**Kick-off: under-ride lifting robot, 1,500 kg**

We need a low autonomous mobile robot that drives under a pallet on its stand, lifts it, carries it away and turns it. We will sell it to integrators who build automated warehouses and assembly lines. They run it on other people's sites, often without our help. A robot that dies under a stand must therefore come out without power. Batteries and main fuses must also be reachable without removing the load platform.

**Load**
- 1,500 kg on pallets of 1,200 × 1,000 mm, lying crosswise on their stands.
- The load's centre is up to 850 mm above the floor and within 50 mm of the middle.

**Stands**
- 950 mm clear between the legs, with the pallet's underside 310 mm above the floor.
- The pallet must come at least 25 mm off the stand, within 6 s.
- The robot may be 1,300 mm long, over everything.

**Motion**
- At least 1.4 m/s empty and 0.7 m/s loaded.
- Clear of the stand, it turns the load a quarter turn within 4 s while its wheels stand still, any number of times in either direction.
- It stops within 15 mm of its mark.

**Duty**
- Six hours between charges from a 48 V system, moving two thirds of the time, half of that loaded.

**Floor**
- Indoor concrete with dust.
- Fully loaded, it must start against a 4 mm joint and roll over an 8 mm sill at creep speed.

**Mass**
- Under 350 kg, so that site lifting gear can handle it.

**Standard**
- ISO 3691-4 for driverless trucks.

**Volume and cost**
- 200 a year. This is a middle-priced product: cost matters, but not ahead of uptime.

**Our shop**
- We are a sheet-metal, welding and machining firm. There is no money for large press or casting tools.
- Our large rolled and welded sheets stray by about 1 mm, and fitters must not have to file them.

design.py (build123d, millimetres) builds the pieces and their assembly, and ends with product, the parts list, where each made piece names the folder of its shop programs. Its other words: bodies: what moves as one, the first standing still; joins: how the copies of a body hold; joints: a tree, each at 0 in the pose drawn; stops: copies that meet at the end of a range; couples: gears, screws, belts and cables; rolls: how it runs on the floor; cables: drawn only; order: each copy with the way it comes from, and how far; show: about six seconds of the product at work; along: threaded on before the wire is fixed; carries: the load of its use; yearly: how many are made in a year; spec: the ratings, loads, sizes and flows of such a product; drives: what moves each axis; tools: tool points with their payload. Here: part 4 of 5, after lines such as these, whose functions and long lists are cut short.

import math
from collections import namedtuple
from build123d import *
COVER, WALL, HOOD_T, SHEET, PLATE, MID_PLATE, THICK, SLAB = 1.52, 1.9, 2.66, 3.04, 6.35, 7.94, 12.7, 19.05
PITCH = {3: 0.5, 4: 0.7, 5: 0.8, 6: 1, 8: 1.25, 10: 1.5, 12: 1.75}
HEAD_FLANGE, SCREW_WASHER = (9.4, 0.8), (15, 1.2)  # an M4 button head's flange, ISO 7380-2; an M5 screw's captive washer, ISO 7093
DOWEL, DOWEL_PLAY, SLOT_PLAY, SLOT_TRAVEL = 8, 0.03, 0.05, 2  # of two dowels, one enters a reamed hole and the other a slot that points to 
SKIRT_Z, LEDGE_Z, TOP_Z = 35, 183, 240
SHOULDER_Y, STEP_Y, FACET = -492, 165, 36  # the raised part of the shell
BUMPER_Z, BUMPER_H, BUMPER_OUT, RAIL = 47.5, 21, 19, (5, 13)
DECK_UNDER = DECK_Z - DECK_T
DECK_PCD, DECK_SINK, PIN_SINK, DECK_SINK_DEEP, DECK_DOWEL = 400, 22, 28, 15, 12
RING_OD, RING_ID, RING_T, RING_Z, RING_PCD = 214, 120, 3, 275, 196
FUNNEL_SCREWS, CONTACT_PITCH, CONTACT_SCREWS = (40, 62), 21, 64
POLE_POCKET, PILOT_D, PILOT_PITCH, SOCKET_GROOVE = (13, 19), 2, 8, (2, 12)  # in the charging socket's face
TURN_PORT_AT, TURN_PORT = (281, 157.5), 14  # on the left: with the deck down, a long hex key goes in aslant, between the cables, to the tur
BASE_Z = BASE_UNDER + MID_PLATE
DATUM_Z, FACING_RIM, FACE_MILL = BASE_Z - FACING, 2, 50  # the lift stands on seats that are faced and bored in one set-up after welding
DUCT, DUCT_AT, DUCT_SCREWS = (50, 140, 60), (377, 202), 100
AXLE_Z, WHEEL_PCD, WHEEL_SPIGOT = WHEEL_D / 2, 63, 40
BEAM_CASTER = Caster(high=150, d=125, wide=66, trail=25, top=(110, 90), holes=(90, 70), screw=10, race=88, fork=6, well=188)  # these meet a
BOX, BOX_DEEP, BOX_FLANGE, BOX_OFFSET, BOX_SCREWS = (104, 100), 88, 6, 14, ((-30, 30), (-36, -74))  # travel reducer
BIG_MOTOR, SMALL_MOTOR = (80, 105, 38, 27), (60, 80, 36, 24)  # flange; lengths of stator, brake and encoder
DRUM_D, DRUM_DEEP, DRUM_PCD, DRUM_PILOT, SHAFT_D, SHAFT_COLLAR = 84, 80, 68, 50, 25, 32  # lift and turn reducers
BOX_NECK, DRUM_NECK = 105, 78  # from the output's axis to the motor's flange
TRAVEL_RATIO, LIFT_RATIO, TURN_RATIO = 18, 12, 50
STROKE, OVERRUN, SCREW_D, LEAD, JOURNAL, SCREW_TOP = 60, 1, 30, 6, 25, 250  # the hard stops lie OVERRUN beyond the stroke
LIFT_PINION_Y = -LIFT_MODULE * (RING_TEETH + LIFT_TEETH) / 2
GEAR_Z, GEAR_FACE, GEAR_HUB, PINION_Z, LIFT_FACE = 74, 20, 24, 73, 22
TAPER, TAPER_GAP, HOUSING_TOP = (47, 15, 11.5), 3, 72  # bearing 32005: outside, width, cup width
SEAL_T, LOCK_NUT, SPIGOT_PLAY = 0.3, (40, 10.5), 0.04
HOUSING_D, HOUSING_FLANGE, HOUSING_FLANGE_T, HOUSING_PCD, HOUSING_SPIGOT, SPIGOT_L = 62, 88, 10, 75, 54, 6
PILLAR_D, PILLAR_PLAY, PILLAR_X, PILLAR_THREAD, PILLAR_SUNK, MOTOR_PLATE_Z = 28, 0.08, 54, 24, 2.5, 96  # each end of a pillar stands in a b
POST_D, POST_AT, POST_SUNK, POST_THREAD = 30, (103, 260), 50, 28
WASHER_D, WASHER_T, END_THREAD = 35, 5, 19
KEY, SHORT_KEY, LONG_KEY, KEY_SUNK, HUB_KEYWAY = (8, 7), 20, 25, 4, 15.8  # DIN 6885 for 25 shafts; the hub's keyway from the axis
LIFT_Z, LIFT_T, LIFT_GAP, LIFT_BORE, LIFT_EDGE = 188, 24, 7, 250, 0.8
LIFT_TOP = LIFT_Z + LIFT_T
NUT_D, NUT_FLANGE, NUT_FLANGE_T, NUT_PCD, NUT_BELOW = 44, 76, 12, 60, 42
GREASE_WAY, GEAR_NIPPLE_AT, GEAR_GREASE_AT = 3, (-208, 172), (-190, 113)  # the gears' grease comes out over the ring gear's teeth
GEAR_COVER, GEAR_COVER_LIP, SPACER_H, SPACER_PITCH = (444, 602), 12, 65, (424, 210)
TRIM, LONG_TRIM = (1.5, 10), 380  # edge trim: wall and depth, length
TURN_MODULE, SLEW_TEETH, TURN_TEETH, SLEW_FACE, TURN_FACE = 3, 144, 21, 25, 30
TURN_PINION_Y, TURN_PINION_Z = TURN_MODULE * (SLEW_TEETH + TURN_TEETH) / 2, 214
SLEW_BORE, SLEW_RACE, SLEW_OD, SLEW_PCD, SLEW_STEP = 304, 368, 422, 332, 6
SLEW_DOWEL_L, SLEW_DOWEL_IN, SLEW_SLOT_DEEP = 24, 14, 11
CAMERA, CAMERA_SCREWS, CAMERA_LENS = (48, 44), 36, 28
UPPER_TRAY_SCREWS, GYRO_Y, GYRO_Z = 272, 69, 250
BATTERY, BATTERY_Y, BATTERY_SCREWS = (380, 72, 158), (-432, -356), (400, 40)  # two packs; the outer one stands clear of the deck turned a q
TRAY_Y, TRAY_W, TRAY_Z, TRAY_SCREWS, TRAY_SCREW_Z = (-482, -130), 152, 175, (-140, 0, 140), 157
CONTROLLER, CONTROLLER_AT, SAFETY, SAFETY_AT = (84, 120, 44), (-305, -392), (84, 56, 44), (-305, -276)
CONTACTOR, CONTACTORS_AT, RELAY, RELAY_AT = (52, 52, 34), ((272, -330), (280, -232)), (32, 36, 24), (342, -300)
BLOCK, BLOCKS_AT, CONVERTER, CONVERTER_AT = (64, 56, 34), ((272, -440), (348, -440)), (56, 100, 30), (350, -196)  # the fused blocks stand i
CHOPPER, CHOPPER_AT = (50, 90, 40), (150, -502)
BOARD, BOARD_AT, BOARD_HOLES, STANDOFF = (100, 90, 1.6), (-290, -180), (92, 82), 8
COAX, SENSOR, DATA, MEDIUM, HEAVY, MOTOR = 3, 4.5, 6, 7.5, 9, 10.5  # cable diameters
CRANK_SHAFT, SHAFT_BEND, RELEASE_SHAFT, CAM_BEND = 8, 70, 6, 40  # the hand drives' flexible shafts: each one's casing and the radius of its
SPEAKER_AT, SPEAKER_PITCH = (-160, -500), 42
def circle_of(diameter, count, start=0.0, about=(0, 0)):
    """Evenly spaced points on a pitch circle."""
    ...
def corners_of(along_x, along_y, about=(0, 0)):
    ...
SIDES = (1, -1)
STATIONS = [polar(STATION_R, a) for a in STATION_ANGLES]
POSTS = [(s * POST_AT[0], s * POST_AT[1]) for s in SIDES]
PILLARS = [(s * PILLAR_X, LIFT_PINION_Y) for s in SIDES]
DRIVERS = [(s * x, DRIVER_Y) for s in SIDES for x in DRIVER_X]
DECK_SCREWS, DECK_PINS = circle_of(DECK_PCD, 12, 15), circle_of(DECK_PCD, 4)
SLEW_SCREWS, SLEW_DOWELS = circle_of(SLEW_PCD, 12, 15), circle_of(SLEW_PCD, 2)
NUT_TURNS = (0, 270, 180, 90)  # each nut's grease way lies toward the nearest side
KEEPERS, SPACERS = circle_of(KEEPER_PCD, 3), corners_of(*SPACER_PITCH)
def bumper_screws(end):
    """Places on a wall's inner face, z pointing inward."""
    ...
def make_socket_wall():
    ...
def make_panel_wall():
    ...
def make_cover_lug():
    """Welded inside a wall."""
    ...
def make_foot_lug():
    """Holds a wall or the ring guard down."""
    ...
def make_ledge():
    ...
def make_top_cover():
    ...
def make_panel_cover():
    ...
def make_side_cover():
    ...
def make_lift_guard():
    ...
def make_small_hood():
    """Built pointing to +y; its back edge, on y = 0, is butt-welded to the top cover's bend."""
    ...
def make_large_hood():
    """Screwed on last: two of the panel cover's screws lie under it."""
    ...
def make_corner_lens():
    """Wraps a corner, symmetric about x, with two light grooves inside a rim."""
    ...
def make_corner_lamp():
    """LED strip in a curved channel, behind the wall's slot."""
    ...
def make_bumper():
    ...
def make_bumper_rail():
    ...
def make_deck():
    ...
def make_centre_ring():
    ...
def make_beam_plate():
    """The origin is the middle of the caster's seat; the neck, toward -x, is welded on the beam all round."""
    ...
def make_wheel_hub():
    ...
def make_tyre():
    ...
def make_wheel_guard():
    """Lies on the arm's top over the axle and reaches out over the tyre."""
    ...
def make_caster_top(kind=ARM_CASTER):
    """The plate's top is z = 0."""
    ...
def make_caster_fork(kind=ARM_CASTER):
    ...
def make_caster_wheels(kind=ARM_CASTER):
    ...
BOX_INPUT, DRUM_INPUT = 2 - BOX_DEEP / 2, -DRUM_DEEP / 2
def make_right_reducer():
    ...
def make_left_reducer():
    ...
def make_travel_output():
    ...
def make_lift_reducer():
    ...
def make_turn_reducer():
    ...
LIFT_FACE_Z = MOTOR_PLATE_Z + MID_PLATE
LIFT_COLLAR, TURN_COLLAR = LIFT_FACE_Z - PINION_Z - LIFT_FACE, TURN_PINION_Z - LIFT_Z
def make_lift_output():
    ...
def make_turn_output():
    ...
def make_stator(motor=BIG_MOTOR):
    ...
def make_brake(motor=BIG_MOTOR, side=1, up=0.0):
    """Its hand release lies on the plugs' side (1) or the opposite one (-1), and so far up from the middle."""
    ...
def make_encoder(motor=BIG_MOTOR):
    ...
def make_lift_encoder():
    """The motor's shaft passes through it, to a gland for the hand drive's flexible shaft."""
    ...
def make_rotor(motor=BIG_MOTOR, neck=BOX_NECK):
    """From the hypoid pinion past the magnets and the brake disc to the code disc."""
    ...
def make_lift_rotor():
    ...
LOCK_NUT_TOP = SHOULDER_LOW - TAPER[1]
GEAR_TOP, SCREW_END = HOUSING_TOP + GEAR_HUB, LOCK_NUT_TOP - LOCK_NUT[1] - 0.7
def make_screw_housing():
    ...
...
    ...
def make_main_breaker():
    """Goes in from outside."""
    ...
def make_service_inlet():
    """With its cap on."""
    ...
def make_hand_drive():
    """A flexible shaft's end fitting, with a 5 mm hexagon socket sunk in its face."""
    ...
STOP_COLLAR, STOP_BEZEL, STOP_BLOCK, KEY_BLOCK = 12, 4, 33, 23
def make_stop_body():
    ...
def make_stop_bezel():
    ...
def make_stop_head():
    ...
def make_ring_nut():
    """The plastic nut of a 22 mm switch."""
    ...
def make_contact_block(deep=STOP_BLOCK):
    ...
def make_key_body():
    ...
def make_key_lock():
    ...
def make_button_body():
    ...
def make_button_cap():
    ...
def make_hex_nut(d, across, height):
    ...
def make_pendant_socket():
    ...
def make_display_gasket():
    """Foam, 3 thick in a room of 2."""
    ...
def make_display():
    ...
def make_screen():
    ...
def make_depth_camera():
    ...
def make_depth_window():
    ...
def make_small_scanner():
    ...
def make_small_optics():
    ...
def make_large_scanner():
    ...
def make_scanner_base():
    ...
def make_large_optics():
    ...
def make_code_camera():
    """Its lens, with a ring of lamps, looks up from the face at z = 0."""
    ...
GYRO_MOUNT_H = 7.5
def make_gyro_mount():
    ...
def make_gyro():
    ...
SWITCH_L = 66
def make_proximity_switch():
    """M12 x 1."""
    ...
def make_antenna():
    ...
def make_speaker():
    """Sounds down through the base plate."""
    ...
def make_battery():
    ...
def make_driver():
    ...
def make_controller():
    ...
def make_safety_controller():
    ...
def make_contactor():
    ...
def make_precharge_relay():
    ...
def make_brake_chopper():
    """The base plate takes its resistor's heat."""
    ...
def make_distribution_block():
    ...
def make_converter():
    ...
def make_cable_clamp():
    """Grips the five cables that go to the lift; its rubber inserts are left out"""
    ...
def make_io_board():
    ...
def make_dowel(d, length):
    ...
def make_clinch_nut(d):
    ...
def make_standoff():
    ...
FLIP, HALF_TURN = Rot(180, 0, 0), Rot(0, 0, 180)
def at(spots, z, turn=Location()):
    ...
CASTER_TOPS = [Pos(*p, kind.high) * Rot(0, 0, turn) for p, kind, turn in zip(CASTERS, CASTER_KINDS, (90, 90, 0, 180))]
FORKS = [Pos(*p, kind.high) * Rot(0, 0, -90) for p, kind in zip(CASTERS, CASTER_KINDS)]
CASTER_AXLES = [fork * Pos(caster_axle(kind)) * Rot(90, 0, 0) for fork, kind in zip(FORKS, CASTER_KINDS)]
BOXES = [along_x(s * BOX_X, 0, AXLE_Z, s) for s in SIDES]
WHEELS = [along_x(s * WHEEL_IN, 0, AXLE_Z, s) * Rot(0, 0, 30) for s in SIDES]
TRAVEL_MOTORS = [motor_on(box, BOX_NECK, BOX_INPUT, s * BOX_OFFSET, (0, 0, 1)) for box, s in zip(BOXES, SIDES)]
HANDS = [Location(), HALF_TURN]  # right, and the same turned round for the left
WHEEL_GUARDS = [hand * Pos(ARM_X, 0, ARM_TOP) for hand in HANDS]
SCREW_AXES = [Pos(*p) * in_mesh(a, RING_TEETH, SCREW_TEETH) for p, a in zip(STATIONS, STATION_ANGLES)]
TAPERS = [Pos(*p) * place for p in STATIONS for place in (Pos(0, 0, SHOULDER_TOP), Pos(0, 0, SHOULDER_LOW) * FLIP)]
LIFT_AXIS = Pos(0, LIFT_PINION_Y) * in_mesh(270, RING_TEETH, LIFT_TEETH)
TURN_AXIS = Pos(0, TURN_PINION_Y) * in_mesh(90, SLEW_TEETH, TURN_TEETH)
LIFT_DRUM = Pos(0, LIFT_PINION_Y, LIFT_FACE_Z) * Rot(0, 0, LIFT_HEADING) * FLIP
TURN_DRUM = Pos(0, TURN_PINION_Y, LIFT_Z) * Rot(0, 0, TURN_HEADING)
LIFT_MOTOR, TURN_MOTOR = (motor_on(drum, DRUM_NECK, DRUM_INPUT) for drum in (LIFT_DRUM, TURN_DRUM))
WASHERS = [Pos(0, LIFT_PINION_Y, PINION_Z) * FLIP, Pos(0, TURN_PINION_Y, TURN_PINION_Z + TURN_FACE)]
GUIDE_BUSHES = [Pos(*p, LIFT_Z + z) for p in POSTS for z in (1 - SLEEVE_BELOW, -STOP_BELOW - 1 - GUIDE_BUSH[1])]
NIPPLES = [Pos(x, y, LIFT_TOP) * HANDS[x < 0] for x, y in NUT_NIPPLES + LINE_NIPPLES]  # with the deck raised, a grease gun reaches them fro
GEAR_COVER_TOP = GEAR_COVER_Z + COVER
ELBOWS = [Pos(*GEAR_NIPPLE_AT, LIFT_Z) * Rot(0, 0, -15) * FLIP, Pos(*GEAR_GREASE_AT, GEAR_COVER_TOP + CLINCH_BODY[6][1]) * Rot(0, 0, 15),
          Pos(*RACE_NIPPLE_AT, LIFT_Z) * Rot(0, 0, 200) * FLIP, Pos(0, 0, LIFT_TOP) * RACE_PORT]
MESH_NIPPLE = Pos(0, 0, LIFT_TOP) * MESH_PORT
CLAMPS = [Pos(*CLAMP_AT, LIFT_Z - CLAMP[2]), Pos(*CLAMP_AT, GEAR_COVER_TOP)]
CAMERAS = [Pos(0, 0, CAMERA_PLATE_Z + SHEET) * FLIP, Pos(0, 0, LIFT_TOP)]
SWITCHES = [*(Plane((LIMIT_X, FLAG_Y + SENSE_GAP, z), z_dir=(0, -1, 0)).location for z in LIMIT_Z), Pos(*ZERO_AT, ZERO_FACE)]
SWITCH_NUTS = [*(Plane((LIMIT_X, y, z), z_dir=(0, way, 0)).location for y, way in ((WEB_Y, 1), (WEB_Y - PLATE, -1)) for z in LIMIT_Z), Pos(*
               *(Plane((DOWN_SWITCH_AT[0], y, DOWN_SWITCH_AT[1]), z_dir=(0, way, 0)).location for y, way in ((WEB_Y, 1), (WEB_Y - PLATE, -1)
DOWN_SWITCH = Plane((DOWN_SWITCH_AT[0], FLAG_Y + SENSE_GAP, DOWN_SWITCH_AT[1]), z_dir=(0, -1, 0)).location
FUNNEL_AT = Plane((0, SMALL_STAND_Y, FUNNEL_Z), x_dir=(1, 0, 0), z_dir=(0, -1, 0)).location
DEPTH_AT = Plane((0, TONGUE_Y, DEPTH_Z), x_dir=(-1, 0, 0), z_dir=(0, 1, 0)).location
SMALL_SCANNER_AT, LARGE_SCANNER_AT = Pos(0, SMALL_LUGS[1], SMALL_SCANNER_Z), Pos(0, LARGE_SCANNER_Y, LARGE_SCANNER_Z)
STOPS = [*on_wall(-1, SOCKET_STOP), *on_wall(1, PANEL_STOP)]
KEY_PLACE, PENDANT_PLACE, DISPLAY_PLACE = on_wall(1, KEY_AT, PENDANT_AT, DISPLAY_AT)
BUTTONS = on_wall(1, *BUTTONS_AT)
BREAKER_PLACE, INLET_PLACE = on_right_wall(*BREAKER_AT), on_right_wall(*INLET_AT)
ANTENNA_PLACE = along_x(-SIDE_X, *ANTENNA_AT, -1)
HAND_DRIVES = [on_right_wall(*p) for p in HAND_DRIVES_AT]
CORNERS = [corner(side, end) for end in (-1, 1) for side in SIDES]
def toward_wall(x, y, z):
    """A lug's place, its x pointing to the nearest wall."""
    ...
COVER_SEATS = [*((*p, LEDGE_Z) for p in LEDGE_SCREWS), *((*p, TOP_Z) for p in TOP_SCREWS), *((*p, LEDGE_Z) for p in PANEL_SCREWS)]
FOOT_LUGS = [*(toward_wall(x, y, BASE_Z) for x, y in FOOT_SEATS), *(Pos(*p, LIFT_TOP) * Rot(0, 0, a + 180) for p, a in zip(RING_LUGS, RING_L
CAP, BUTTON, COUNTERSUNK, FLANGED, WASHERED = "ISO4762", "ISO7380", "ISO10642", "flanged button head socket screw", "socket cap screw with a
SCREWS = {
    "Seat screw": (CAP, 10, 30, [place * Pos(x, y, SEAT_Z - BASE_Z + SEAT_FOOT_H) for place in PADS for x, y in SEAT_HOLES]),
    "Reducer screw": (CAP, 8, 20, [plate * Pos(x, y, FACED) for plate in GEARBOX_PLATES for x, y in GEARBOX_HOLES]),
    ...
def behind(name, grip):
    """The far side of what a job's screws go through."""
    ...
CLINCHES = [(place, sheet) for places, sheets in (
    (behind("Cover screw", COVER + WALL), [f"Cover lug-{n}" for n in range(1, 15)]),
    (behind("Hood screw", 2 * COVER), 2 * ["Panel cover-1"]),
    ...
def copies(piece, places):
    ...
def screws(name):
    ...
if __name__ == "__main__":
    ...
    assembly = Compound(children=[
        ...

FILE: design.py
        *copies(make_caster_top(), CASTER_TOPS[:2]),  # Caster top
        *copies(make_caster_fork(), FORKS[:2]),  # Caster fork
        *copies(make_caster_wheels(), CASTER_AXLES[:2]),  # Caster wheels
        *copies(make_beam_plate(), CASTER_TOPS[2:]),  # Beam plate
        *copies(make_caster_top(BEAM_CASTER), CASTER_TOPS[2:]),  # Beam caster top
        *copies(make_caster_fork(BEAM_CASTER), FORKS[2:]),  # Beam caster fork
        *copies(make_caster_wheels(BEAM_CASTER), CASTER_AXLES[2:]),  # Beam caster wheels
        BOXES[0] * make_right_reducer(),  # Right reducer-1
        BOXES[1] * make_left_reducer(),  # Left reducer-1
        *copies(make_travel_output(), [wheel * Pos(0, 0, -BOX_FLANGE) for wheel in WHEELS]),  # Travel output
        *copies(make_stator(), TRAVEL_MOTORS),  # Travel stator
        *copies(make_brake(), TRAVEL_MOTORS),  # Travel brake
        *copies(make_encoder(), TRAVEL_MOTORS),  # Travel encoder
        *copies(make_rotor(), TRAVEL_MOTORS),  # Travel rotor
        *copies(make_wheel_hub(), WHEELS),  # Wheel hub
        *copies(make_tyre(), WHEELS),  # Tyre
        *copies(make_wheel_guard(), WHEEL_GUARDS),  # Wheel guard
        Pos() * make_pedestal(),  # Pedestal-1
        Pos(0, 0, GEAR_Z) * make_ring_bearing_inner(),  # Ring bearing inner-1
        Pos(0, 0, GEAR_Z) * make_ring_bearing_outer(),  # Ring bearing outer-1
        Pos(0, 0, GEAR_Z) * make_ring_gear(),  # Ring gear-1
        *copies(make_keeper(), at(KEEPERS, GEAR_Z, FLIP)),  # Keeper
        Pos(0, 0, CAMERA_PLATE_Z) * make_camera_plate(),  # Camera plate-1
        *copies(make_code_camera(), CAMERAS),  # Code camera
        *copies(make_screw_housing(), at(STATIONS, 0)),  # Screw housing
        *copies(make_bearing_cup(), TAPERS),  # Bearing cup
        *copies(make_bearing_cone(), TAPERS),  # Bearing cone
        *copies(make_bearing_seal(), at(STATIONS, HOUSING_TOP - SEAL_T)),  # Bearing seal
        *copies(make_bearing_cap(), at(STATIONS, DATUM_Z - SPIGOT_L)),  # Bearing cap
        *copies(make_lock_nut(), at(STATIONS, LOCK_NUT_TOP)),  # Lock nut
        *copies(make_lift_screw(), SCREW_AXES),  # Lift screw
        *copies(make_lift_nut(), [Pos(*p, LIFT_Z) * Rot(0, 0, turn) for p, turn in zip(STATIONS, NUT_TURNS)]),  # Lift nut
        *copies(make_key(), [axis * Pos(JOURNAL / 2 - KEY_SUNK, 0, HOUSING_TOP + GEAR_HUB / 2) for axis in SCREW_AXES]),  # Screw key
        *copies(make_screw_gear(), [axis * Pos(0, 0, GEAR_Z) for axis in SCREW_AXES]),  # Screw gear
        *copies(make_spacer(), at(SPACERS, BASE_Z)),  # Spacer
        Pos(0, 0, GEAR_COVER_Z) * make_gear_cover(),  # Gear cover-1
        *copies(make_motor_pillar(), at(PILLARS, BASE_Z - PILLAR_SUNK)),  # Motor pillar
        Pos(0, LIFT_PINION_Y, MOTOR_PLATE_Z) * make_motor_plate(),  # Motor plate-1
        LIFT_DRUM * make_lift_reducer(),  # Lift reducer-1
        LIFT_AXIS * Pos(0, 0, LIFT_FACE_Z) * FLIP * make_lift_output(),  # Lift output-1
        LIFT_MOTOR * make_stator(),  # Lift stator-1
        LIFT_MOTOR * make_brake(),  # Lift brake-1
        LIFT_MOTOR * make_lift_encoder(),  # Lift encoder-1
        LIFT_MOTOR * make_lift_rotor(),  # Lift rotor-1
        LIFT_AXIS * Pos(0, 0, PINION_Z) * make_lift_pinion(),  # Lift pinion-1
        LIFT_AXIS * Pos(SHAFT_D / 2 - KEY_SUNK, 0, PINION_Z + LIFT_FACE / 2) * make_key(),  # Pinion key-1
        *copies(make_end_washer(), WASHERS),  # End washer
        *copies(make_guide_column(), at(POSTS, DATUM_Z)),  # Guide column
        *copies(make_guide_post(), at(POSTS, POST_TOP)),  # Guide post
        *copies(make_guide_sleeve(), at(POSTS, LIFT_Z)),  # Guide sleeve
        *copies(make_guide_bush(), GUIDE_BUSHES),  # Guide bush
        *copies(make_stop_washer(), at(POSTS, POST_TOP)),  # Stop washer
        Pos(0, 0, LIFT_Z) * make_lift_plate(),  # Lift plate-1
        *copies(make_apron(), [Pos(0, 0, LIFT_Z) * hand for hand in HANDS]),  # Apron
        *copies(make_grease_nipple(), NIPPLES),  # Grease nipple
        *copies(make_grease_elbow(), ELBOWS),  # Grease elbow
        Pos(*GEAR_GREASE_AT, GEAR_COVER_TOP) * make_clinch_nut(6),  # Elbow nut-1
        MESH_NIPPLE * make_straight_nipple(),  # Pinion nipple-1
        MESH_NIPPLE * Pos(0, 0, -COVER) * FLIP * make_clinch_nut(6),  # Nipple nut-1
        Pos() * make_limit_flag(),  # Limit flag-1
        *copies(make_proximity_switch(), SWITCHES),  # Proximity switch
        DOWN_SWITCH * make_proximity_switch(),  # Deck-down switch-1
        *copies(make_hex_nut(12, 17, 4), SWITCH_NUTS),  # Switch nut
        TURN_DRUM * make_turn_reducer(),  # Turn reducer-1
        TURN_AXIS * Pos(0, 0, LIFT_Z) * make_turn_output(),  # Turn output-1
        TURN_MOTOR * make_stator(SMALL_MOTOR),  # Turn stator-1
        TURN_MOTOR * make_brake(SMALL_MOTOR, -1, TURN_PORT_AT[1] - LIFT_Z - DRUM_INPUT),  # Turn brake-1
        TURN_MOTOR * make_encoder(SMALL_MOTOR),  # Turn encoder-1
        TURN_MOTOR * make_rotor(SMALL_MOTOR, DRUM_NECK),  # Turn rotor-1
        TURN_AXIS * Pos(0, 0, TURN_PINION_Z) * make_turn_pinion(),  # Turn pinion-1
        TURN_AXIS * Pos(SHAFT_D / 2 - KEY_SUNK, 0, TURN_PINION_Z + TURN_FACE / 2) * make_key(LONG_KEY),  # Turn key-1
        Pos(0, 0, LIFT_TOP) * make_pinion_guard(),  # Pinion guard-1
        Pos(0, 0, LIFT_TOP) * make_ring_guard(),  # Ring guard-1
        Pos(0, 0, LIFT_TOP) * make_slewing_inner(),  # Slewing inner ring-1
        Pos(0, 0, LIFT_TOP + SLEW_STEP) * make_slewing_outer(),  # Slewing outer ring-1
        *copies(make_dowel(DOWEL, SLEW_DOWEL_L), at(SLEW_DOWELS, LIFT_TOP + SLEW_DOWEL_IN - SLEW_DOWEL_L)),  # Slewing dowel
        Pos(0, 0, LIFT_TOP) * make_camera_tray(),  # Camera tray-1
        Pos(0, GYRO_Y, GYRO_Z) * make_gyro_mount(),  # Gyro mount-1
        Pos(0, GYRO_Y, GYRO_Z + GYRO_MOUNT_H) * make_gyro(),  # Gyro-1
        *copies(make_dowel(DECK_DOWEL, 24), at(DECK_PINS[::2], DECK_UNDER - 15)),  # Deck dowel
        Pos(0, 0, DECK_UNDER) * make_deck(),  # Deck-1
        Pos(0, 0, RING_Z - RING_T) * make_centre_ring(),  # Centre ring-1
        *copies(make_battery(), [Pos(0, y, BASE_Z) for y in BATTERY_Y]),  # Battery
        *copies(make_driver(), at(DRIVERS, BASE_Z)),  # Servo driver
        Pos(*CHOPPER_AT, BASE_Z) * Rot(0, 0, -90) * make_brake_chopper(),  # Brake chopper-1
        Pos(*SPEAKER_AT, BASE_Z) * make_speaker(),  # Speaker-1
        Pos() * make_power_tray(),  # Power tray-1
        Pos(*RELAY_AT, TRAY_Z) * make_precharge_relay(),  # Precharge relay-1
        *copies(make_contactor(), at(CONTACTORS_AT, TRAY_Z)),  # Contactor
        *copies(make_distribution_block(), at(BLOCKS_AT, TRAY_Z)),  # Distribution block
        Pos(*CONVERTER_AT, TRAY_Z) * make_converter(),  # Converter-1
        Pos() * make_control_tray(),  # Control tray-1
        Pos(*CONTROLLER_AT, TRAY_Z) * make_controller(),  # Controller-1
        Pos(*SAFETY_AT, TRAY_Z) * make_safety_controller(),  # Safety controller-1
        *copies(make_standoff(), at(corners_of(*BOARD_HOLES, BOARD_AT), TRAY_Z)),  # Standoff
        Pos(*BOARD_AT, TRAY_Z + STANDOFF) * make_io_board(),  # IO board-1
        *copies(make_cable_clamp(), CLAMPS),  # Cable clamp
        Pos() * make_socket_stand(),  # Socket stand-1
        FUNNEL_AT * make_funnel(),  # Charging funnel-1
        FUNNEL_AT * make_charge_socket(),  # Charging socket-1
        *copies(make_charge_contact(), [FUNNEL_AT * Pos(s * CONTACT_PITCH / 2, 0) for s in SIDES]),  # Charging contact
        *copies(make_pilot_contact(), [FUNNEL_AT * Pos(0, s * PILOT_PITCH / 2) for s in SIDES]),  # Pilot contact
        SMALL_SCANNER_AT * make_small_scanner(),  # Small scanner-1
        SMALL_SCANNER_AT * make_small_optics(),  # Small scanner optics-1
        Pos() * make_scanner_stand(),  # Scanner stand-1
        LARGE_SCANNER_AT * make_scanner_base(),  # Large scanner base-1
        LARGE_SCANNER_AT * make_large_scanner(),  # Large scanner-1
        LARGE_SCANNER_AT * make_large_optics(),  # Large scanner optics-1
        DEPTH_AT * make_depth_camera(),  # Depth camera-1
        DEPTH_AT * make_depth_window(),  # Depth camera window-1
        Pos() * make_socket_wall(),  # Socket wall-1
        Pos() * make_panel_wall(),  # Panel wall-1
        *copies(make_cover_lug(), [toward_wall(x, y, z - COVER) for x, y, z in COVER_SEATS]),  # Cover lug
        *copies(make_foot_lug(), FOOT_LUGS),  # Foot lug
        *copies(make_corner_lens(), CORNERS),  # Corner lens
        *copies(make_corner_lamp(), CORNERS),  # Corner lamp
        *copies(make_bumper(), [Pos(0, 0, BUMPER_Z) * hand for hand in HANDS[::-1]]),  # Bumper
        *copies(make_bumper_rail(), [Pos(0, 0, BUMPER_Z) * hand for hand in HANDS[::-1]]),  # Bumper rail
        *copies(make_stop_body(), STOPS),  # Stop button body
        *copies(make_stop_bezel(), STOPS),  # Stop button bezel
        *copies(make_stop_head(), STOPS),  # Stop button head
        *copies(make_ring_nut(), STOPS),  # Stop button nut
        *copies(make_contact_block(), STOPS),  # Stop button contacts
        KEY_PLACE * make_key_body(),  # Key switch body-1
        KEY_PLACE * make_key_lock(),  # Key switch lock-1
        KEY_PLACE * make_ring_nut(),  # Key switch nut-1
        KEY_PLACE * make_contact_block(KEY_BLOCK),  # Key switch contacts-1
        *copies(make_button_body(), BUTTONS),  # Push button body
        *copies(make_button_cap(), BUTTONS),  # Push button cap
        *copies(make_hex_nut(19, 22, 2.5), [button * Pos(0, 0, -WALL) * FLIP for button in BUTTONS]),  # Push button nut
        PENDANT_PLACE * make_pendant_socket(),  # Pendant socket-1
        BREAKER_PLACE * make_main_breaker(),  # Main breaker-1

        INLET_PLACE * make_service_inlet(),  # Service inlet-1
        *copies(make_hand_drive(), HAND_DRIVES),  # Hand drive
        *copies(make_hex_nut(12, 17, 4), [place * Pos(0, 0, -WALL) * FLIP for place in HAND_DRIVES]),  # Hand drive nut
        DISPLAY_PLACE * make_display(),  # Display-1
        DISPLAY_PLACE * make_screen(),  # Display screen-1
        DISPLAY_PLACE * make_display_gasket(),  # Display gasket-1
        DISPLAY_PLACE * make_display_clamp(),  # Display clamp-1
        *copies(make_ledge(), [Location(), Pos(0, 0, 2 * LEDGE_Z - COVER) * Rot(0, 180, 0)]),  # Ledge
        Pos() * make_panel_cover(),  # Panel cover-1
        Pos() * make_lift_guard(),  # Lift guard-1
        *copies(make_clinch_nut(4), [place for place, _ in CLINCHES]),  # Clinch nut
        *copies(make_clinch_nut(3), behind("Pendant screw", 3 + WALL)),  # Pendant nut
        Pos() * make_large_hood(),  # Large hood-1
        ANTENNA_PLACE * make_antenna(),  # Antenna-1
        ANTENNA_PLACE * Pos(0, 0, -WALL) * FLIP * make_hex_nut(12, 17, 4),  # Antenna nut-1
        Pos() * make_top_cover(),  # Top cover-1
        Pos(0, SHOULDER_Y) * HALF_TURN * make_small_hood(),  # Small hood-1
        *copies(make_side_cover(), HANDS),  # Side cover
        *screws("Seat screw"),  # Seat screw
        *screws("Reducer screw"),  # Reducer screw
        *screws("Caster screw"),  # Caster screw
        *screws("Beam caster screw"),  # Beam caster screw
        *screws("Wheel screw"),  # Wheel screw
        *screws("Guard screw"),  # Guard screw
        *screws("Housing screw"),  # Housing screw
        *screws("Pedestal screw"),  # Pedestal screw
        *screws("Keeper screw"),  # Keeper screw
        *screws("Pillar screw"),  # Pillar screw
        *screws("Motor plate screw"),  # Motor plate screw
        *screws("Lift motor screw"),  # Lift motor screw
        *screws("Column screw"),  # Column screw
        *screws("Post screw"),  # Post screw
        *screws("Stop screw"),  # Stop screw
        *screws("Gear cover screw"),  # Gear cover screw
        *screws("Washer screw"),  # Washer screw
        *screws("Guide screw"),  # Guide screw
        *screws("Flag screw"),  # Flag screw
        *screws("Nut screw"),  # Nut screw
        *screws("Turn motor screw"),  # Turn motor screw
        *screws("Fence screw"),  # Fence screw
        *screws("Ring guard screw"),  # Ring guard screw
        *screws("Apron screw"),  # Apron screw
        *screws("Slewing screw"),  # Slewing screw
        *screws("Camera screw"),  # Camera screw
        *screws("Camera tray screw"),  # Camera tray screw
        *screws("Gyro screw"),  # Gyro screw
        *screws("Deck screw"),  # Deck screw
        *screws("Ring screw"),  # Ring screw
        *screws("Zero flag"),  # Zero flag
        *screws("Driver screw"),  # Driver screw
        *screws("Duct screw"),  # Duct screw
        *screws("Speaker screw"),  # Speaker screw
        *screws("Battery screw"),  # Battery screw
        *screws("Tray screw"),  # Tray screw
        *screws("Unit screw"),  # Unit screw
        *screws("Clamp screw"),  # Clamp screw
        *screws("Lower clamp screw"),  # Lower clamp screw
        *screws("Board screw"),  # Board screw
        *screws("Stand screw"),  # Stand screw
        *screws("Scanner screw"),  # Scanner screw
        *screws("Depth camera screw"),  # Depth camera screw
        *screws("Funnel screw"),  # Funnel screw
        *screws("Socket screw"),  # Socket screw
        *screws("Pendant screw"),  # Pendant screw
        *screws("Display screw"),  # Display screw
        *screws("Breaker screw"),  # Breaker screw
        *screws("Bumper screw"),  # Bumper screw
        *screws("Foot screw"),  # Foot screw
        *screws("Cover screw"),  # Cover screw
        *screws("Hood screw"),  # Hood screw
        *screws("Side screw"),  # Side screw
    ])


# ---------------------------------------------------------------- harness

def laid(body, route, radius):
    """Points and directions along a route of rounded corners. A corner names the coordinates that change."""
    here, corners = {}, []
    for corner_text in route.split():
        here.update({word[0]: float(word[1:]) for word in corner_text.split(",")})
        corners.append(Vector(*(here[axis] for axis in "xyz")))
    legs = [b - a for a, b in zip(corners, corners[1:])]
    points = [(corners[0], legs[0].normalized())]
    for k, knee in enumerate(corners[1:-1]):
        before, after = legs[k].normalized(), legs[k + 1].normalized()
        angle, inward = math.acos(before.dot(after)), (after - before * before.dot(after)).normalized()
        cut = radius * math.tan(angle / 2)
        for t in (angle * n / 3 for n in range(4)):
            points.append((knee - before * cut + (before * math.sin(t) + inward * (1 - math.cos(t))) * radius, before * math.cos(t) + inward * math.sin(t)))
    points.append((corners[-1], legs[-1].normalized()))
    return [[body, list(p), list(way)] for k, (p, way) in enumerate(points) if k == 0 or (p - points[k - 1][0]).length > 0.5]


def cable(d, colour, route, moving=None, radius=None):
    """moving: the body and the route where it begins; from there it hangs free, with slack, to its route on the chassis, if it has one. Cables bend at 3.3 diameters."""
    radius = radius or d / 0.3
    return {"d": d, "finish": f"{colour} plastic", "through": (laid(*moving, radius) if moving else []) + (laid("chassis", route, radius) if route else [])}


RED, DARK, ORANGE, GREEN, GREY, BLUE, SAFE, WHITE = "red", "black", "orange", "green", "grey", "blue", "yellow", "white"
# The harness lies on the trays and their bridges, along the webs' edge trim, in the trough and in the two ducts.
# It is tied every 150, in the trough through its slots and elsewhere to self-adhesive mounts, which are left out
# The lift's five cables hang in a loop of 185 between their clamps, which part from 77 to 138; the rockers' cables arch free from plug to plug.
# Rails
#   48 V, 120 A and 200 A for 10 s (25 mm2): battery, 150 A breaker, first block, main contactor, second block. The breaker isolates the whole robot, from outside.
#     The battery is two packs in parallel, each with its own fuse, plug and leads of 16 mm2.
#     The second block has a fused pair of 4 mm2 for each 1 kW driver (25 A, 75 A peak), one of 2.5 mm2 for the turn driver (10 A, 30 A peak) and one of 4 mm2 for the chopper.
#     Both travel drives and the turn drive at peak draw 180 A; the lift runs only at a standstill.
#     The precharge relay fills the drivers' capacitors before the main contactor closes; with both open the drivers have no 48 V.
#     Braking returns at most 2.2 kJ and 95 A. The battery takes up to 40 A of it, and the chopper all that would lift the rail over 59 V.
#   Charging, 58 V, 40 A (16 mm2): socket, charge contactor, first block. The I/O board closes that contactor only while the charger's plug bridges the pilot contacts.
#   Service inlet, 58 V, 30 A, on a fuse of the first block: a hand charger feeds battery and converter there when the pack is flat.
#   24 V, 10 A: a 10 A fuse of the first block feeds the converter, which the key switch turns on. It feeds controller, safety controller and I/O board, and they their sensors.
#     The drive bus carries 24 V to the drivers' logic and brakes (4 A in all), so both stay alive when the main contactor drops.
# Drives: right travel, left travel, lift and turn each have a driver of their own, with a cable for motor and brake and one for the encoder.
#   The two limit switches go to the lift driver, the zero switch to the turn driver. The drive bus chains CAN, safe stop, brake release and 24 V through all four.
#   The lift stops by its absolute encoder; the limit switches check it at both ends, and the hard stops bear the drive's peak force.
# Stop circuit: both stop buttons, both bumpers, the large scanner and the pendant go to the safety controller in two channels.
#   Every stop is a controlled one: the drivers brake to a standstill, then the torque goes off and the spring brakes hold.
#   After a scanner's stop the main contactor stays in, and the robot goes on by itself 2 s after the field is clear.
#   A stop button or a bumper also drops the main contactor, until the reset button is pressed.
#   The safety controller reads both travel encoders and, in two channels, the deck-down switch; by these it picks the large scanner's field and holds the limits below.
#   The robot carries only what it has lifted. With the deck over 6 up, or a fault in either channel, it counts as loaded: 0.8 m/s, and the field as wide as the rack.
#   The small scanner is no safety device: its field outputs stop the robot as well, but travel toward the socket end is only for docking and backing out, in marked zones.
#   While the brake release button is held, at a standstill and without torque, the travel brakes lift, also with a bumper pressed: about 300 N then push the loaded robot.
#   The pendant lowers a load with the controller out of order.
# Recovery, with no power at all: a 5 mm hex key through the port in each side turns that travel brake's release, and eye bolts in the tow blocks tow, jack or hoist the robot.
#   One hand drive releases the lift's brake, and the other turns its motor: 200 turns at 0.5 to 1 N m lower the full load. The drivers stay off while a release is open.
#   With the deck down, a 5 mm hex key 400 long reaches the turn brake's release through the left wall; the empty deck is then pushed round to free the batteries.
# Service: the side covers and the top cover come off with the deck down, and lay open fuses, contactors, converter and controllers.
#   With the deck turned a quarter, the outer pack lifts straight out; the inner one is moved to its place and follows.
# Limits: toward the panel end 1.57 m/s empty and 0.8 m/s loaded; toward the socket end 0.3 m/s, and 0.1 m/s for the last half metre of docking.
#   Loaded it starts at 0.5 m/s2 and brakes at 1 m/s2, and the spring brakes give 1.05. With the load's centre 950 high and 50 toward the socket end,
#   the chassis would nod at 1.5 m/s2, and then only until the rockers' toes land.
#   The drive wheels carry 47 % of the loaded robot. A 5 mm sill from rest takes 2.5 kN of the drives' 3.5 kN and a friction of 0.32; with the load 50 forward, 3 kN and 0.45.
#   It rolls over a sill of 10 mm, loaded at 0.1 m/s. A beam caster then carries under 8 kN, 2.5 kN on the flat and 4.4 kN in a stop with the load 50 forward.
# Controller: both scanners, both code cameras, depth camera, inertial sensor, display, antenna and the battery's management board.
# I/O board: start button, lift and lower button, pilot contacts, four corner lamps, speaker and the charge contactor's coil.
#   Each kind of lead has a plug that fits no other kind's socket, and a TVS array guards the CAN port.
CABLES = [
    cable(MEDIUM, RED, "x150,y-415,z205 x175 x200,y-390 x375 y-363"),  # Outer pack's plus to the breaker
    cable(MEDIUM, RED, "x150,y-370,z205 x320 x340,y-355 x368"),  # Inner pack's plus to the breaker
    cable(MEDIUM, DARK, "x150,y-430,z220 x242"),  # Outer pack's minus to the first block
    cable(MEDIUM, DARK, "x150,y-360,z215 x250 y-418"),  # Inner pack's minus to the first block
    cable(HEAVY, RED, "x368,y-325,z215 x295 y-418"),  # Breaker to the first block
    cable(HEAVY, RED, "x275,y-418,z215 y-353"),  # First block to the main contactor
    cable(HEAVY, RED, "x280,y-315,z225 x325 y-418"),  # Main contactor to the second block
    cable(HEAVY, DARK, "x302,y-440,z220 x318"),  # Minus, first block to the second
    cable(SENSOR, RED, "x260,y-418,z215 y-300 x285,z190 x326"),  # First block to the precharge relay
    cable(SENSOR, RED, "x358,y-315,z190 x380 y-370 x350,z220 y-418"),  # Precharge relay to the second block
    cable(MEDIUM, RED, "x23.5,y-485,z110 x220 y-415 y-310,z215 y-280 x245,y-255 y-215 x272"),  # Charging plus to the charge contactor
    cable(MEDIUM, RED, "x280,y-255,z225 y-270 x255,y-295 y-418"),  # Charge contactor to the first block
    cable(MEDIUM, DARK, "x23.5,y-485,z100 x155 x175,y-505 x215 y-440,z165 z215 x242"),  # Charging minus to the first block
    cable(MEDIUM, RED, "x384,y-270,z215 x285 y-418"),  # Service inlet to the first block, a pair
    cable(DATA, RED, "x260,y-418,z220 y-295 y-265,z190 x310 x335,z215 y-242"),  # First block to the converter, a pair
    cable(HEAVY, DARK, "x330,y-462,z215 x317,y-475 x185 z150 y-495,z125 z83"),  # Second block to the brake chopper, a pair
    cable(HEAVY, DARK, "x355,y-418,z225 y-185 x290 y-150,z190 y125 x350 y195,z120 y315 x310,y355 z78.9"),  # Second block to the right driver, a pair
    cable(HEAVY, DARK, "x345,y-418,z225 y-195 x280 y-150,z180 y80 y100,z200 y145 x230,z150 y340 x-220 x-240,y320 x-270 x-305,y355 z78.9"),  # Second block to the left driver, a pair
    cable(HEAVY, DARK, "x365,y-418,z225 y-175 x300 y-130,z180 y105 x360,y165 z120 y290 x380,y310 y355 z78.9"),  # Second block to the lift driver, a pair
    cable(MEDIUM, DARK, "x335,y-418,z225 y-200 x290,z180 y135 x250 x210,z140 y325 x-335 x-365,y355 z78.9"),  # Second block to the turn driver, a pair
    cable(MOTOR, ORANGE, "x320,y400,z145 y445 z78.9", ("right rocker", "x330,y242,z120 y255")),  # Right travel motor and brake
    cable(DATA, GREEN, "x320,y390,z115 y420 z78.9", ("right rocker", "x329,y267,z88 y275")),  # Right travel encoder
    cable(MOTOR, ORANGE, "x-320,y400,z120 y445 z78.9", ("left rocker", "x-330,y242,z88 y255")),  # Left travel motor and brake
    cable(DATA, GREEN, "x-305,y390,z150 y420 z78.9", ("left rocker", "x-329,y267,z120 y275")),  # Left travel encoder
    cable(MOTOR, ORANGE, "x147.3,y-86.8,z160 x165,y-56 y30 x210,y75 y285 x365,y440 z78.9"),  # Lift motor and brake
    cable(DATA, GREEN, "x159,y-64.7,z130 x170,y-45.7 y-15 x225 y265 x380,y420 z78.9"),  # Lift encoder
    cable(MEDIUM, ORANGE, "x-105,y-171,z116.5 y-160,z105.5 y275 x-200 z160 x-365,y440 z78.9", ("lift", "x-63.3,y65.8,z130 x-105,y-6.4 y-40 z182 y-160 y-171,z171")),  # Turn motor and brake
    cable(DATA, GREEN, "x-115,y-171,z116.5 y-160,z105.5 y10 x-210,y105 y275 y300,z130 x-260 x-380,y420 z78.9", ("lift", "x-76.2,y45.6,z160 x-115,y-21.6 y-34 y-66,z182 y-160 y-171,z171")),  # Turn encoder
    cable(SENSOR, GREY, "x-95,y-171,z116.5 y-160,z105.5 y260 x-125,y290 x-185 x-210,z130 x-260 x-370,y400 z78.9", ("lift", "x-42.6,y-131.2,z183.6 z165 y-90 y-60,z182 y-25 x-95 y-160 y-171,z171")),  # Zero switch to the turn driver
    cable(SENSOR, GREY, "x-70,y358,z80 y375 x-30 y315 x15,z125 x280 x365,y400 z78.9"),  # Lower limit switch to the lift driver
    cable(SENSOR, GREY, "x-70,y358,z160 y375 z125 x-20,y325 x280 x355,y400 x380 z78.9"),  # Upper limit switch to the lift driver
    cable(MEDIUM, SAFE, "x-257,y-265,z190 x-220 z135 y285 x-305 x-335,z105 y350 x-365,y380 z78.9"),  # Drive bus, safety controller to the turn driver
    cable(MEDIUM, SAFE, "x-375,y380,z78.9 z110 x-320 z78.9"),  # Drive bus, turn driver to left driver
    cable(MEDIUM, SAFE, "x-310,y375,z78.9 z140 x-270,y335 x260 x300,y375 z78.9"),  # Drive bus, left driver to right driver
    cable(MEDIUM, SAFE, "x315,y380,z78.9 z110 x365 z78.9"),  # Drive bus, right driver to lift driver
    cable(SENSOR, SAFE, "x315,y400,z78.9 z95 y345,z150 x215 x205,z140 x-210 x-230,z160 y315 y305,z170 y150 y135,z185 y-260 x-257"),  # Right driver's encoder output to the safety controller
    cable(SENSOR, SAFE, "x-300,y400,z78.9 z150 y340 x-255,y295 x-220 y270,z125 y-280 z185 x-257"),  # Left driver's encoder output to the safety controller
    cable(SENSOR, SAFE, "x-40,y358,z90 y375 x-60,z110 z170 x-115,y320 x-235 y155 y140,z185 y-255 x-257"),  # Deck-down switch, both channels
    cable(DATA, BLUE, "x332,y-160,z210 x310 y-275 x280,z180 x220 y-300,z155 z110 x-190 x-220,z140 y-345 z195 x-257"),  # 24 V to the controller
    cable(DATA, BLUE, "x332,y-150,z215 x285 x250,z180 y-240 x220,y-270 z145 y-295,z120 x-125 x-215,z210 x-257"),  # 24 V to the safety controller and the drive bus
    cable(SENSOR, BLUE, "x332,y-150,z210 x315 y-180,z180 y-280 x235 x210,y-305 z130 x-185 z205 x-235,y-255 x-260 y-215 z184.6"),  # 24 V to the I/O board
    cable(SENSOR, GREY, "x218,y510,z80 x230 x290,y450 y305 x225,z145 y125 z180 x270,y80 y-120 y-155,z215 x332"),  # Key switch to the converter's remote input
    cable(SENSOR, GREY, "x-150,y-360,z200 x-257"),  # Inner pack's management board
    cable(SENSOR, GREY, "x-140,y-422,z200 y-366"),  # Outer pack's management board, chained to the inner one's
    cable(DATA, GREY, "x-353,y-345,z205 x-380 y-295 x-353"),  # Controller to the safety controller, with CAN for the drive bus
    cable(SENSOR, GREY, "x-353,y-340,z195 x-375 y-245 x-330 y-215 y-205,z205 y-180 z184.6"),  # Controller to the I/O board
    cable(DATA, GREY, "x-34,y0,z120 x-220 y-300 z150 y-320,z165 z195 y-360 x-257"),  # Floor camera
    cable(DATA, GREY, "x-125,y-171,z116.5 y-160,z105.5 y-45 x-200 y-280 y-295,z130 y-320 x-220,y-335 y-375 z195 x-257", ("lift", "x-34,y0,z180 x-125,z182 y-160 y-171,z171")),  # Rack camera
    cable(SENSOR, GREY, "x-135,y-171,z116.5 y-160,z105.5 y-50 x-195 y-290 z175 x-230 y-340 z205 x-257", ("lift", "x-35,y70,z252.5 z200 y20 x-70 x-100,z182 x-135 y-160 y-171,z171")),  # Inertial sensor
    cable(SENSOR, DARK, "x-5,y-490,z175 y-475 x-215 y-440 z205 x-257"),  # Small scanner, data and supply
    cable(SENSOR, DARK, "x5,y-490,z175 y-475 z145 x-215 z185 y-450 x-235,y-435 y-295 x-257"),  # Small scanner, field outputs
    cable(DATA, GREY, "x-15,y433,z170 y410 x-110,y315 x-215 y275,z130 y-260 y-305,z175 z205 y-345 x-257"),  # Large scanner, data
    cable(DATA, SAFE, "x-5,y433,z165 y330 y300,z135 x-185 x-210,y275 y-255 y-275,z155 z190 x-257"),  # Large scanner, supply, field choice and safety outputs
    cable(SENSOR, GREY, "x40,y507,z90 y495 y425,z160 y300 x-15,z105 x-215 y-265 y-315,z155 y-380 z180 x-230,z195 x-257"),  # Depth camera
    cable(DATA, GREY, "x-183,y505,z95 x-220 x-240,z75 x-290 y330 x-250,y290 z130 x-225,y265 y-85 x-245,y-105 y-335 x-220,y-360 z195 y-405 x-257"),  # Display
    cable(COAX, DARK, "x-402,y-360,z200 x-353"),  # Antenna
    cable(SENSOR, SAFE, "x-270,y-495,z150 y-485 x-265,y-475 y-460 y-450,z160 y-295 x-390 z190 x-353"),  # Stop button, socket end
    cable(SENSOR, SAFE, "x210,y495,z150 y470 x260 y355 x-245 y335,z170 y140 y120,z190 y-95 y-105,z200 y-125 y-135,z190 y-215 x-235,y-225 y-255 x-257"),  # Stop button, panel end
    cable(SENSOR, SAFE, "x-250,y-530,z47.5 y-495 z75 x-225,z90 z175 y-320 y-310,z185 y-285 x-257"),  # Bumper, socket end
    cable(SENSOR, SAFE, "x250,y530,z47.5 y505 x230 x220,z45 x-345 y465 z80 y130 z185 x-300 y-130 x-375 y-255 x-353"),  # Bumper, panel end
    cable(DATA, SAFE, "x265,y522,z115 y455 y410,z160 y355 x225,y315 x205 x185,z140 x-240 y285,z170 y140 y120,z190 y-130 x-375 y-255 x-353"),  # Pendant socket
    cable(SENSOR, SAFE, "x150,y510,z140 y490 x125,z165 x105 x35,y420 y300 x-15,z115 x-220 y-255 x-185,y-290 z195 x-230 x-240,z185 x-257"),  # Reset button
    cable(SENSOR, SAFE, "x150,y510,z90 y490 z170 x105 x-10,y375 y345 y320,z145 x-210 y295 y280,z130 y-280 z175 x-220,z185 z210 x-245,y-255 x-257"),  # Brake release button
    cable(SENSOR, SAFE, "x242,y-325,z190 x220 z165 y-315,z155 z130 x-175 x-195,y-295 z190 x-257"),  # Main contactor's coil
    cable(SENSOR, SAFE, "x326,y-285,z180 x255 x230,y-310 x205 z130 x-180 z205 x-210 x-225,y-295 x-257"),  # Precharge relay's coil
    cable(SENSOR, GREY, "x250,y-230,z190 x235 y-300 x175,z130 x-190 z200 x-275,y-215 z184.6"),  # Charge contactor's coil
    cable(SENSOR, GREY, "x-23.5,y-485,z105 x-210 y-440 z180 x-255 y-235 y-220,z205 y-175 x-260,y-165 y-145 z184.6"),  # Pilot contacts
    cable(SENSOR, GREY, "x115,y510,z140 y480 x70,y435 x0 y410,z165 y315 x-20,z145 x-180 x-225,y270 y-65 y-100,z180 x-290 y-120,z200 y-145 z184.6"),  # Start button
    cable(SENSOR, GREY, "x115,y510,z90 y480 x75 y435,z135 x0 x-30,z165 y365 x-75 x-240,y200 y-30 x-275,z200 y-145 z184.6"),  # Lift and lower button
    cable(SENSOR, GREY, "x375,y-510,z75.5 z95 x350 x335,y-530 x310 z45 x-220 y-455 z190 x-305 z230 y-215 z184.6"),  # Lamp, socket end, right
    cable(SENSOR, GREY, "x-375,y-510,z75.5 z165 y-250 x-390,y-240 y-215 z205 x-320 z184.6"),  # Lamp, socket end, left
    cable(SENSOR, GREY, "x375,y510,z75.5 z155 y465 x255,y345 x-20 x-40,z175 y315 x-65,z150 x-180 x-225,y270 y130 z180 x-280,y75 y-75 y-100,z205 y-120 x-305,y-145 z184.6"),  # Lamp, panel end, right
    cable(SENSOR, GREY, "x-375,y510,z75.5 z95 y465 y455,z85 y415 x-345,y385 y135 z180 x-295 y-80 y-100,z200 y-120 x-320,y-145 z184.6"),  # Lamp, panel end, left
    cable(SENSOR, GREY, "x-160,y-500,z60.9 z80 x-220 y-460 z190 x-290 z225 y-215 z184.6"),  # Speaker
    cable(GREASE_LINE, WHITE, "x-121,y134,z122.5 x-128,y129.6,z115.5 x-180,y115.7", ("lift", "x-198,y169.3,z176 x-146,y155.4 x-139,y151,z169")),  # Grease line to the gears
    cable(GREASE_LINE, WHITE, "", ("lift", "x70,y121.2,z224 z176 x198.6,y168.6")),  # Grease line to the slewing ring's race
    cable(CRANK_SHAFT, DARK, "x129,y-26.6,z144 x150,y9.8 x200,y96.4,z169 x245.4,y175 x386", radius=SHAFT_BEND),  # Flexible shaft from the lift motor's end to its hand drive
    cable(RELEASE_SHAFT, DARK, "x140.8,y-98,z144 x162.5,y-110.5 x204,y-86.5 y170 x240,y210,z169 x386", radius=CAM_BEND),  # Flexible shaft from the lift brake's release to its hand drive
]

# ---------------------------------------------------------------- product

YELLOW, FRAME_GREY, ZINC, BLACKENED = "#fbb034 paint", "#2c2e31 paint", "zinc steel", "blackened steel"
MILD, STRONG, DC01, ALU = "mild steel S235", "structural steel S355", "steel DC01", "aluminium 6061-T6"
MADE = {
    (DC01, YELLOW): ["Socket wall", "Panel wall", "Cover lug", "Foot lug", "Ledge", "Top cover", "Panel cover", "Side cover", "Lift guard", "Large hood", "Pinion guard", "Ring guard", "Apron"],
    (MILD, YELLOW): ["Small hood"],
    (STRONG, FRAME_GREY): ["Base plate", "Side web", "Battery web", "Switch web", "Cross rib", "Spine", "Pivot pad", "Beam pad", "Rocker arm", "Caster beam", "Gearbox plate", "Caster plate",
                           "Beam plate", "Pivot boss"],
    (DC01, FRAME_GREY): ["Socket stand", "Scanner stand", "Camera tray", "Wheel guard", "Cable trough"],
    (DC01, ZINC): ["Power tray", "Control tray", "Display clamp", "Limit flag", "Camera plate", "Gear cover"],
    (MILD, ZINC): ["Motor plate", "Motor pillar", "End washer"],
    ("steel C45", BLACKENED): ["Pivot seat", "Screw housing", "Guide column", "Guide sleeve", "Stop washer", "Ring gear", "Screw gear"],
    ("alloy steel 42CrMo4", "ground steel"): ["Pivot pin"],
    ("alloy steel 42CrMo4", BLACKENED): ["Lift pinion", "Turn pinion"],
    ("cast iron", FRAME_GREY): ["Wheel hub"],
    (ALU, "black anodised aluminium"): ["Lift plate", "Pedestal"],
    (ALU, "#5c584f paint"): ["Deck"],
    ("acetal (POM)", "white plastic"): ["Centre ring"],
    ("PC", "#00e0e0 plastic"): ["Corner lens"],
    ("PA12", "#424244 plastic"): ["Charging funnel"],
    ("FR4", "green"): ["IO board"],
    (MILD, FRAME_GREY): ["Tow block"],
}


def bought(name, material, finish, grams, *threads, **more):
    return {"bought": name, "material": material, "finish": finish, "grams": grams, **({"threads": list(threads)} if threads else {}), **more}


def thread(d, start, end, pitch=None, male=False):
    return {"male": male, "d": d, "pitch": pitch or PITCH[d], "from": list(start), "to": list(end)}


def tapped(d, spots, top, bottom):
    return [thread(d, (x, y, top), (x, y, bottom)) for x, y in spots]


def axial(d, pitch, top, bottom, male=False):
    return thread(d, (0, 0, top), (0, 0, bottom), pitch, male)


TRAVEL = f"servo gearmotor 48 V 1 kW 3000 rpm 3.2 N m with hypoid reducer {TRAVEL_RATIO}:1, spring brake 4 N m with monitored hand release and safety encoder, flange output 8 kN"
LIFTING = "servo gearmotor 48 V 1 kW 3000 rpm 3.2 N m with hypoid reducer 12:1, spring brake with monitored hand release, absolute encoder and second shaft end, keyed shaft 25"
TURNING = "servo gearmotor 48 V 400 W 3000 rpm 1.27 N m with hypoid reducer 50:1, spring brake with monitored hand release and absolute encoder, keyed shaft 25"
CASTER = "twin-wheel swivel castor for guided vehicles, 100 x 2 x 22 polyurethane, 128 high, 500 kg"
LARGE_CASTER = "twin-wheel swivel castor for guided vehicles, 125 x 2 x 32 polyurethane, 150 high, 900 kg"
LEAD_SCREW = "trapezoidal lead screw Tr30 x 6 with machined end and bronze nut, its flange tapped 4 x M6 and drilled for grease, 20 kN"
TAPER_NAME, THIN_NAME = "taper roller bearing 32005, 25 x 47 x 15", "four-point contact ball bearing 150 x 176 x 13, sealed, 23 kN"
SLEWING = "four-point ball slewing bearing 304 x 438 x 44, sealed, 144 hardened outer teeth module 3"
EDGE, STOP_NAME = "safety edge 21 x 19 with aluminium rail and 8k2 end resistor, bent to order", "emergency stop button 22 mm, 32 mm head, twist release, 2 NC, 3 A"
KEY_NAME, BUTTON_NAME = "key switch 22 mm, 2 positions, 1 NO, 3 A", "push button 19 mm, momentary, green, lit 24 V, 3 A"
SMALL_NAME, LARGE_NAME = "laser scanner 270 degrees 10 m, 24 V 4 W", "safety laser scanner 275 degrees 3 m, 24 V 4 W"
DEPTH_NAME, DISPLAY_NAME, SOCKET_NAME = "stereo depth camera 90 x 25 x 25, USB 5 V 3 W", "touch display 4.3 inch, 24 V 4 W", "charging socket, 2 poles and 2 pilot pins, 60 V 60 A"
CAST_ALU, STEEL, BLACK = ("aluminium", "#9da1a6 paint"), ("steel", "ground steel"), ("PA6", "black plastic")


def motor_pieces(axis, name, grams):
    finishes = (("aluminium", "black paint"), ("steel", "#3a3c40 paint"), BLACK, STEEL)
    return {f"{axis} {part}": bought(name, *finish, g) for part, finish, g in zip(("stator", "brake", "encoder", "rotor"), finishes, grams)}


def box_threads(hand):
    return [thread(8, (x, hand * BOX[1] / 2, z), (x, hand * (BOX[1] / 2 - 14), z)) for x in BOX_SCREWS[0] for z in BOX_SCREWS[1]]


def shaft_thread(collar, face):
    return tapped(8, [(0, 0)], collar + face - 0.2, collar + face - 0.2 - END_THREAD)


DRUM_THREADS = tapped(6, circle_of(DRUM_PCD, 4, 45), 0, -15)
RAIL_THREADS = [thread(4, *((Pos(0, 0, -BUMPER_Z) * place * Pos(0, 0, -z)).position for z in (WALL, WALL + RAIL[0]))) for place in bumper_screws(1)]
SCREW_FINISH = {"Deck screw": "#c9b458 paint", **dict.fromkeys(("Hood screw", "Ring screw", "Breaker screw"), ZINC)}  # the deck's are yellow zinc
PIECES = {
    **{name: {"folder": name.lower().replace(" ", "_"), "material": material, "finish": finish} for (material, finish), names in MADE.items() for name in names},
    **{name: {"bought": f"{standard} M{d}x{length}", **({"finish": SCREW_FINISH[name]} if name in SCREW_FINISH else {})} for name, (standard, d, length, _) in SCREWS.items()},
    **{name: bought(f"{standard}, M{d} x {length}", "steel", ZINC, grams, axial(d, PITCH[d], 0, under - length, True))
       for kind, grams, under in ((FLANGED, 1.3, 0), (WASHERED, 4.5, SCREW_WASHER[1])) for name, (standard, d, length, _) in SCREWS.items() if standard == kind},
    "Pivot circlip": bought("shaft circlip DIN 471 25 x 1.2, groove 23.9 x 1.3", "spring steel", "blackened spring steel", 1.8),
    "Reducer dowel": {"bought": "ISO2338 8x20"}, "Nipple nut": {"bought": "CLINCH M6"},
    "Slewing dowel": {"bought": f"ISO2338 {DOWEL}x{SLEW_DOWEL_L}"}, "Deck dowel": {"bought": "ISO2338 12x24"}, "Clinch nut": {"bought": "CLINCH M4"}, "Pendant nut": {"bought": "CLINCH M3"}, "Elbow nut": {"bought": "CLINCH M6"},
    "Long edge trim": bought(f"edge protection clip profile for 6 mm plate, with a steel spring core, {LONG_TRIM} long", "PVC", "black plastic", 32),
    "Bearing cap": bought("bore sealing cap 47 x 7, rubber on a steel cup", "rubber", "black rubber", 14),
    "Spacer": bought("steel hexagon spacer M5, 65 high, 8 across flats, stud cut to 6", "steel", ZINC, 27, axial(5, 0.8, 0, -6, True), axial(5, 0.8, SPACER_H, SPACER_H - 10)),
    "Bearing seal": bought("Nilos ring for 32005, sealing on the cup", "steel", ZINC, 3),
    "Grease nipple": bought("grease nipple M6, DIN 71412 C, 90 degrees", "steel", ZINC, 8.3, axial(6, 1, 0, -5.5, True)),
    "Pinion nipple": bought("grease nipple M6, DIN 71412 A, straight", "steel", ZINC, 3.1, axial(6, 1, 0, -5.5, True)),
    "Grease elbow": bought("push-in elbow M6 for a 4 mm grease line, swivelling", "brass", "nickel", 9, axial(6, 1, 0, -5, True)),
    "Cable duct": bought(f"slotted wiring duct {DUCT[0]} x {DUCT[2]}, {DUCT[1]} long", "PVC", "grey plastic", 52),
    "Pivot bush": bought("flanged composite bush 25 x 28 x 21.5, flange 35", "mild steel strip with sintered bronze and PTFE lining", "tin-plated steel", 24),
    "Caster top": bought(CASTER, "steel", ZINC, 650),
    "Caster fork": bought(CASTER, "steel", ZINC, 720), "Caster wheels": bought(CASTER, "polyurethane on aluminium", "#b5452a plastic", 680),
    "Beam caster top": bought(LARGE_CASTER, "steel", ZINC, 850),
    "Beam caster fork": bought(LARGE_CASTER, "steel", ZINC, 1120), "Beam caster wheels": bought(LARGE_CASTER, "polyurethane on aluminium", "#b5452a plastic", 1500),
    "Right reducer": bought(TRAVEL, *CAST_ALU, 2300, *box_threads(1)), "Left reducer": bought(TRAVEL, *CAST_ALU, 2300, *box_threads(-1)),
    "Travel output": bought(TRAVEL, *STEEL, 1300, *tapped(8, circle_of(WHEEL_PCD, 6), BOX_FLANGE, -8)),
    **motor_pieces("Travel", TRAVEL, (1900, 750, 150, 1000)), **motor_pieces("Lift", LIFTING, (1900, 750, 150, 950)), **motor_pieces("Turn", TURNING, (800, 420, 90, 500)),
    "Lift reducer": bought(LIFTING, *CAST_ALU, 1200, *DRUM_THREADS), "Lift output": bought(LIFTING, *STEEL, 650, *shaft_thread(LIFT_COLLAR, LIFT_FACE)),
    "Turn reducer": bought(TURNING, *CAST_ALU, 1100, *DRUM_THREADS), "Turn output": bought(TURNING, *STEEL, 730, *shaft_thread(TURN_COLLAR, TURN_FACE)),
    "Tyre": bought("press-on tyre 180 x 60 x 156, polyurethane 93 Shore A on a steel band, 800 kg", "polyurethane on steel", "#b5452a plastic", 850),
    "Ring bearing inner": bought(THIN_NAME, "bearing steel", "ground steel", 253), "Ring bearing outer": bought(THIN_NAME, "bearing steel", "ground steel", 211),
    "Keeper": bought("large washer 6.4 x 18 x 1.6, ISO 7093", "steel", ZINC, 3), "Cable clamp": bought("split strain relief block for five cables", "PA6", "black plastic", 10),
    "Bearing cup": bought(TAPER_NAME, "bearing steel 100Cr6", "ground steel", 36), "Bearing cone": bought(TAPER_NAME, "bearing steel 100Cr6", "ground steel", 74),
    "Lock nut": bought("self-locking slotted nut GUK M25 x 1.5 with a nylon ring, 40 x 10.5", "steel", ZINC, 45, axial(JOURNAL, 1.5, 0, -LOCK_NUT[1])),
    "Lift screw": bought(LEAD_SCREW, "steel C45", "bright steel", 980, axial(SCREW_D, LEAD, GEAR_TOP + 5, SCREW_TOP, True), axial(JOURNAL, 1.5, SCREW_END, LOCK_NUT_TOP + 2, True)),
    "Lift nut": bought(LEAD_SCREW, "bronze", "bronze", 780, axial(SCREW_D, LEAD, LIFT_T, -NUT_BELOW), *tapped(6, circle_of(NUT_PCD, 4), 0, -NUT_FLANGE_T)),
    **{name: bought(f"feather key 8 x 7 x {length}, DIN 6885 form A", "steel C45", "bright steel", round(0.4 * length)) for name, length in (("Screw key", SHORT_KEY), ("Pinion key", SHORT_KEY), ("Turn key", LONG_KEY))},
    "Guide post": bought(f"linear shaft {POST_D} h6 x {POST_TOP - POST_FOOT}, hardened and ground, both ends tapped M12", "hardened shaft steel", "ground steel", 890,
                         axial(12, 1.75, 0, -POST_THREAD), axial(12, 1.75, POST_FOOT - POST_TOP, POST_FOOT - POST_TOP + POST_THREAD)),
    "Guide bush": bought("wrapped composite bush 30 x 34 x 20", "mild steel strip with sintered bronze and PTFE lining", "tin-plated steel", 30),
    "Slewing inner ring": bought(SLEWING, "steel 42CrMo4", BLACKENED, 8900, thread(6, RACE_PORT.position, (RACE_PORT * Pos(0, 0, -RACE_THREAD)).position)),
    "Slewing outer ring": bought(SLEWING, "steel 42CrMo4", BLACKENED, 9800, *tapped(12, DECK_SCREWS, SLEW_H, SLEW_H - 26)),
    "Proximity switch": bought("inductive proximity switch M12 x 1, 4 mm, PNP, 24 V 0.2 W", "brass", "nickel", 30, axial(12, 1, 0, 8 - SWITCH_L, True)),
    "Deck-down switch": bought("fail-safe inductive switch M12 x 1, 4 mm, two OSSD outputs, PL d, 24 V 0.5 W", "stainless steel", "stainless steel", 32, axial(12, 1, 0, 8 - SWITCH_L, True)),
    "Hand drive": bought("bulkhead end fitting M12 x 1 of a flexible shaft, with a 5 mm hexagon socket, 3 N m", "steel", ZINC, 17, axial(12, 1, 0, -12, True)),
    **dict.fromkeys(("Switch nut", "Antenna nut", "Hand drive nut"), bought("hex lock nut M12x1, 17 across flats, 4 high", "brass", "nickel", 4, axial(12, 1, 0, 4))),
    "Antenna": bought("WLAN puck antenna 2.4 and 5 GHz, stud M12 x 1", *BLACK, 30, axial(12, 1, 0, -8, True)),
    "Code camera": bought("code reading camera with ring light, 24 V 4 W", "aluminium", "black paint", 180, *tapped(3, corners_of(CAMERA_SCREWS, CAMERA_SCREWS), 0, -8)),
    "Gyro": bought("inertial sensor, six axes, 24 V 0.5 W", "aluminium", "#e6e6e6 paint", 35, *tapped(3, [(x, 0) for x, _ in GYRO_SCREWS], 0, 8)),
    "Gyro mount": bought("damping mount for the inertial sensor, sleeved", "PA6", "#4a7a9c plastic", 9),
    "Battery": bought("lithium iron phosphate battery 51.2 V 20 Ah for parallel use, 60 A and 100 A for 10 s, in a steel case, with fuse, protection board and thermistors", "steel", "#1c1d20 paint", 10200),
    "Servo driver": bought("servo driver 48 V 30 A, 80 A peak, 24 V logic supply, CANopen, safe stop 1 and torque off, brake output with release input, encoder output, 15 W loss", "aluminium", "#33363b paint", 420),
    "Speaker": bought("loudspeaker 52 x 52 x 28, 8 ohm, 3 W", "steel", "black paint", 110),
    "Main breaker": bought("panel-mounted DC circuit breaker and isolator 80 V 150 A, 200 A for 60 s, lockable", *BLACK, 210),
    "Service inlet": bought("flanged touch-proof charging inlet, 2 poles, 60 V 30 A, with cap", *BLACK, 45),
    "Precharge relay": bought("precharge relay 80 V 10 A with a 22 ohm resistor in series, coil 24 V 1 W", *BLACK, 70),
    "Brake chopper": bought("brake chopper 48 V with resistor, on at 59 V, 100 A, 3 kJ a stop, 30 W mean", "aluminium", "aluminium", 420),
    "Contactor": bought("DC contactor 80 V 200 A, normally open, coil 24 V 2 W", *BLACK, 330),
    "Distribution block": bought("fused distribution block, 2 poles, 80 V 200 A", "PA6", "grey plastic", 260),
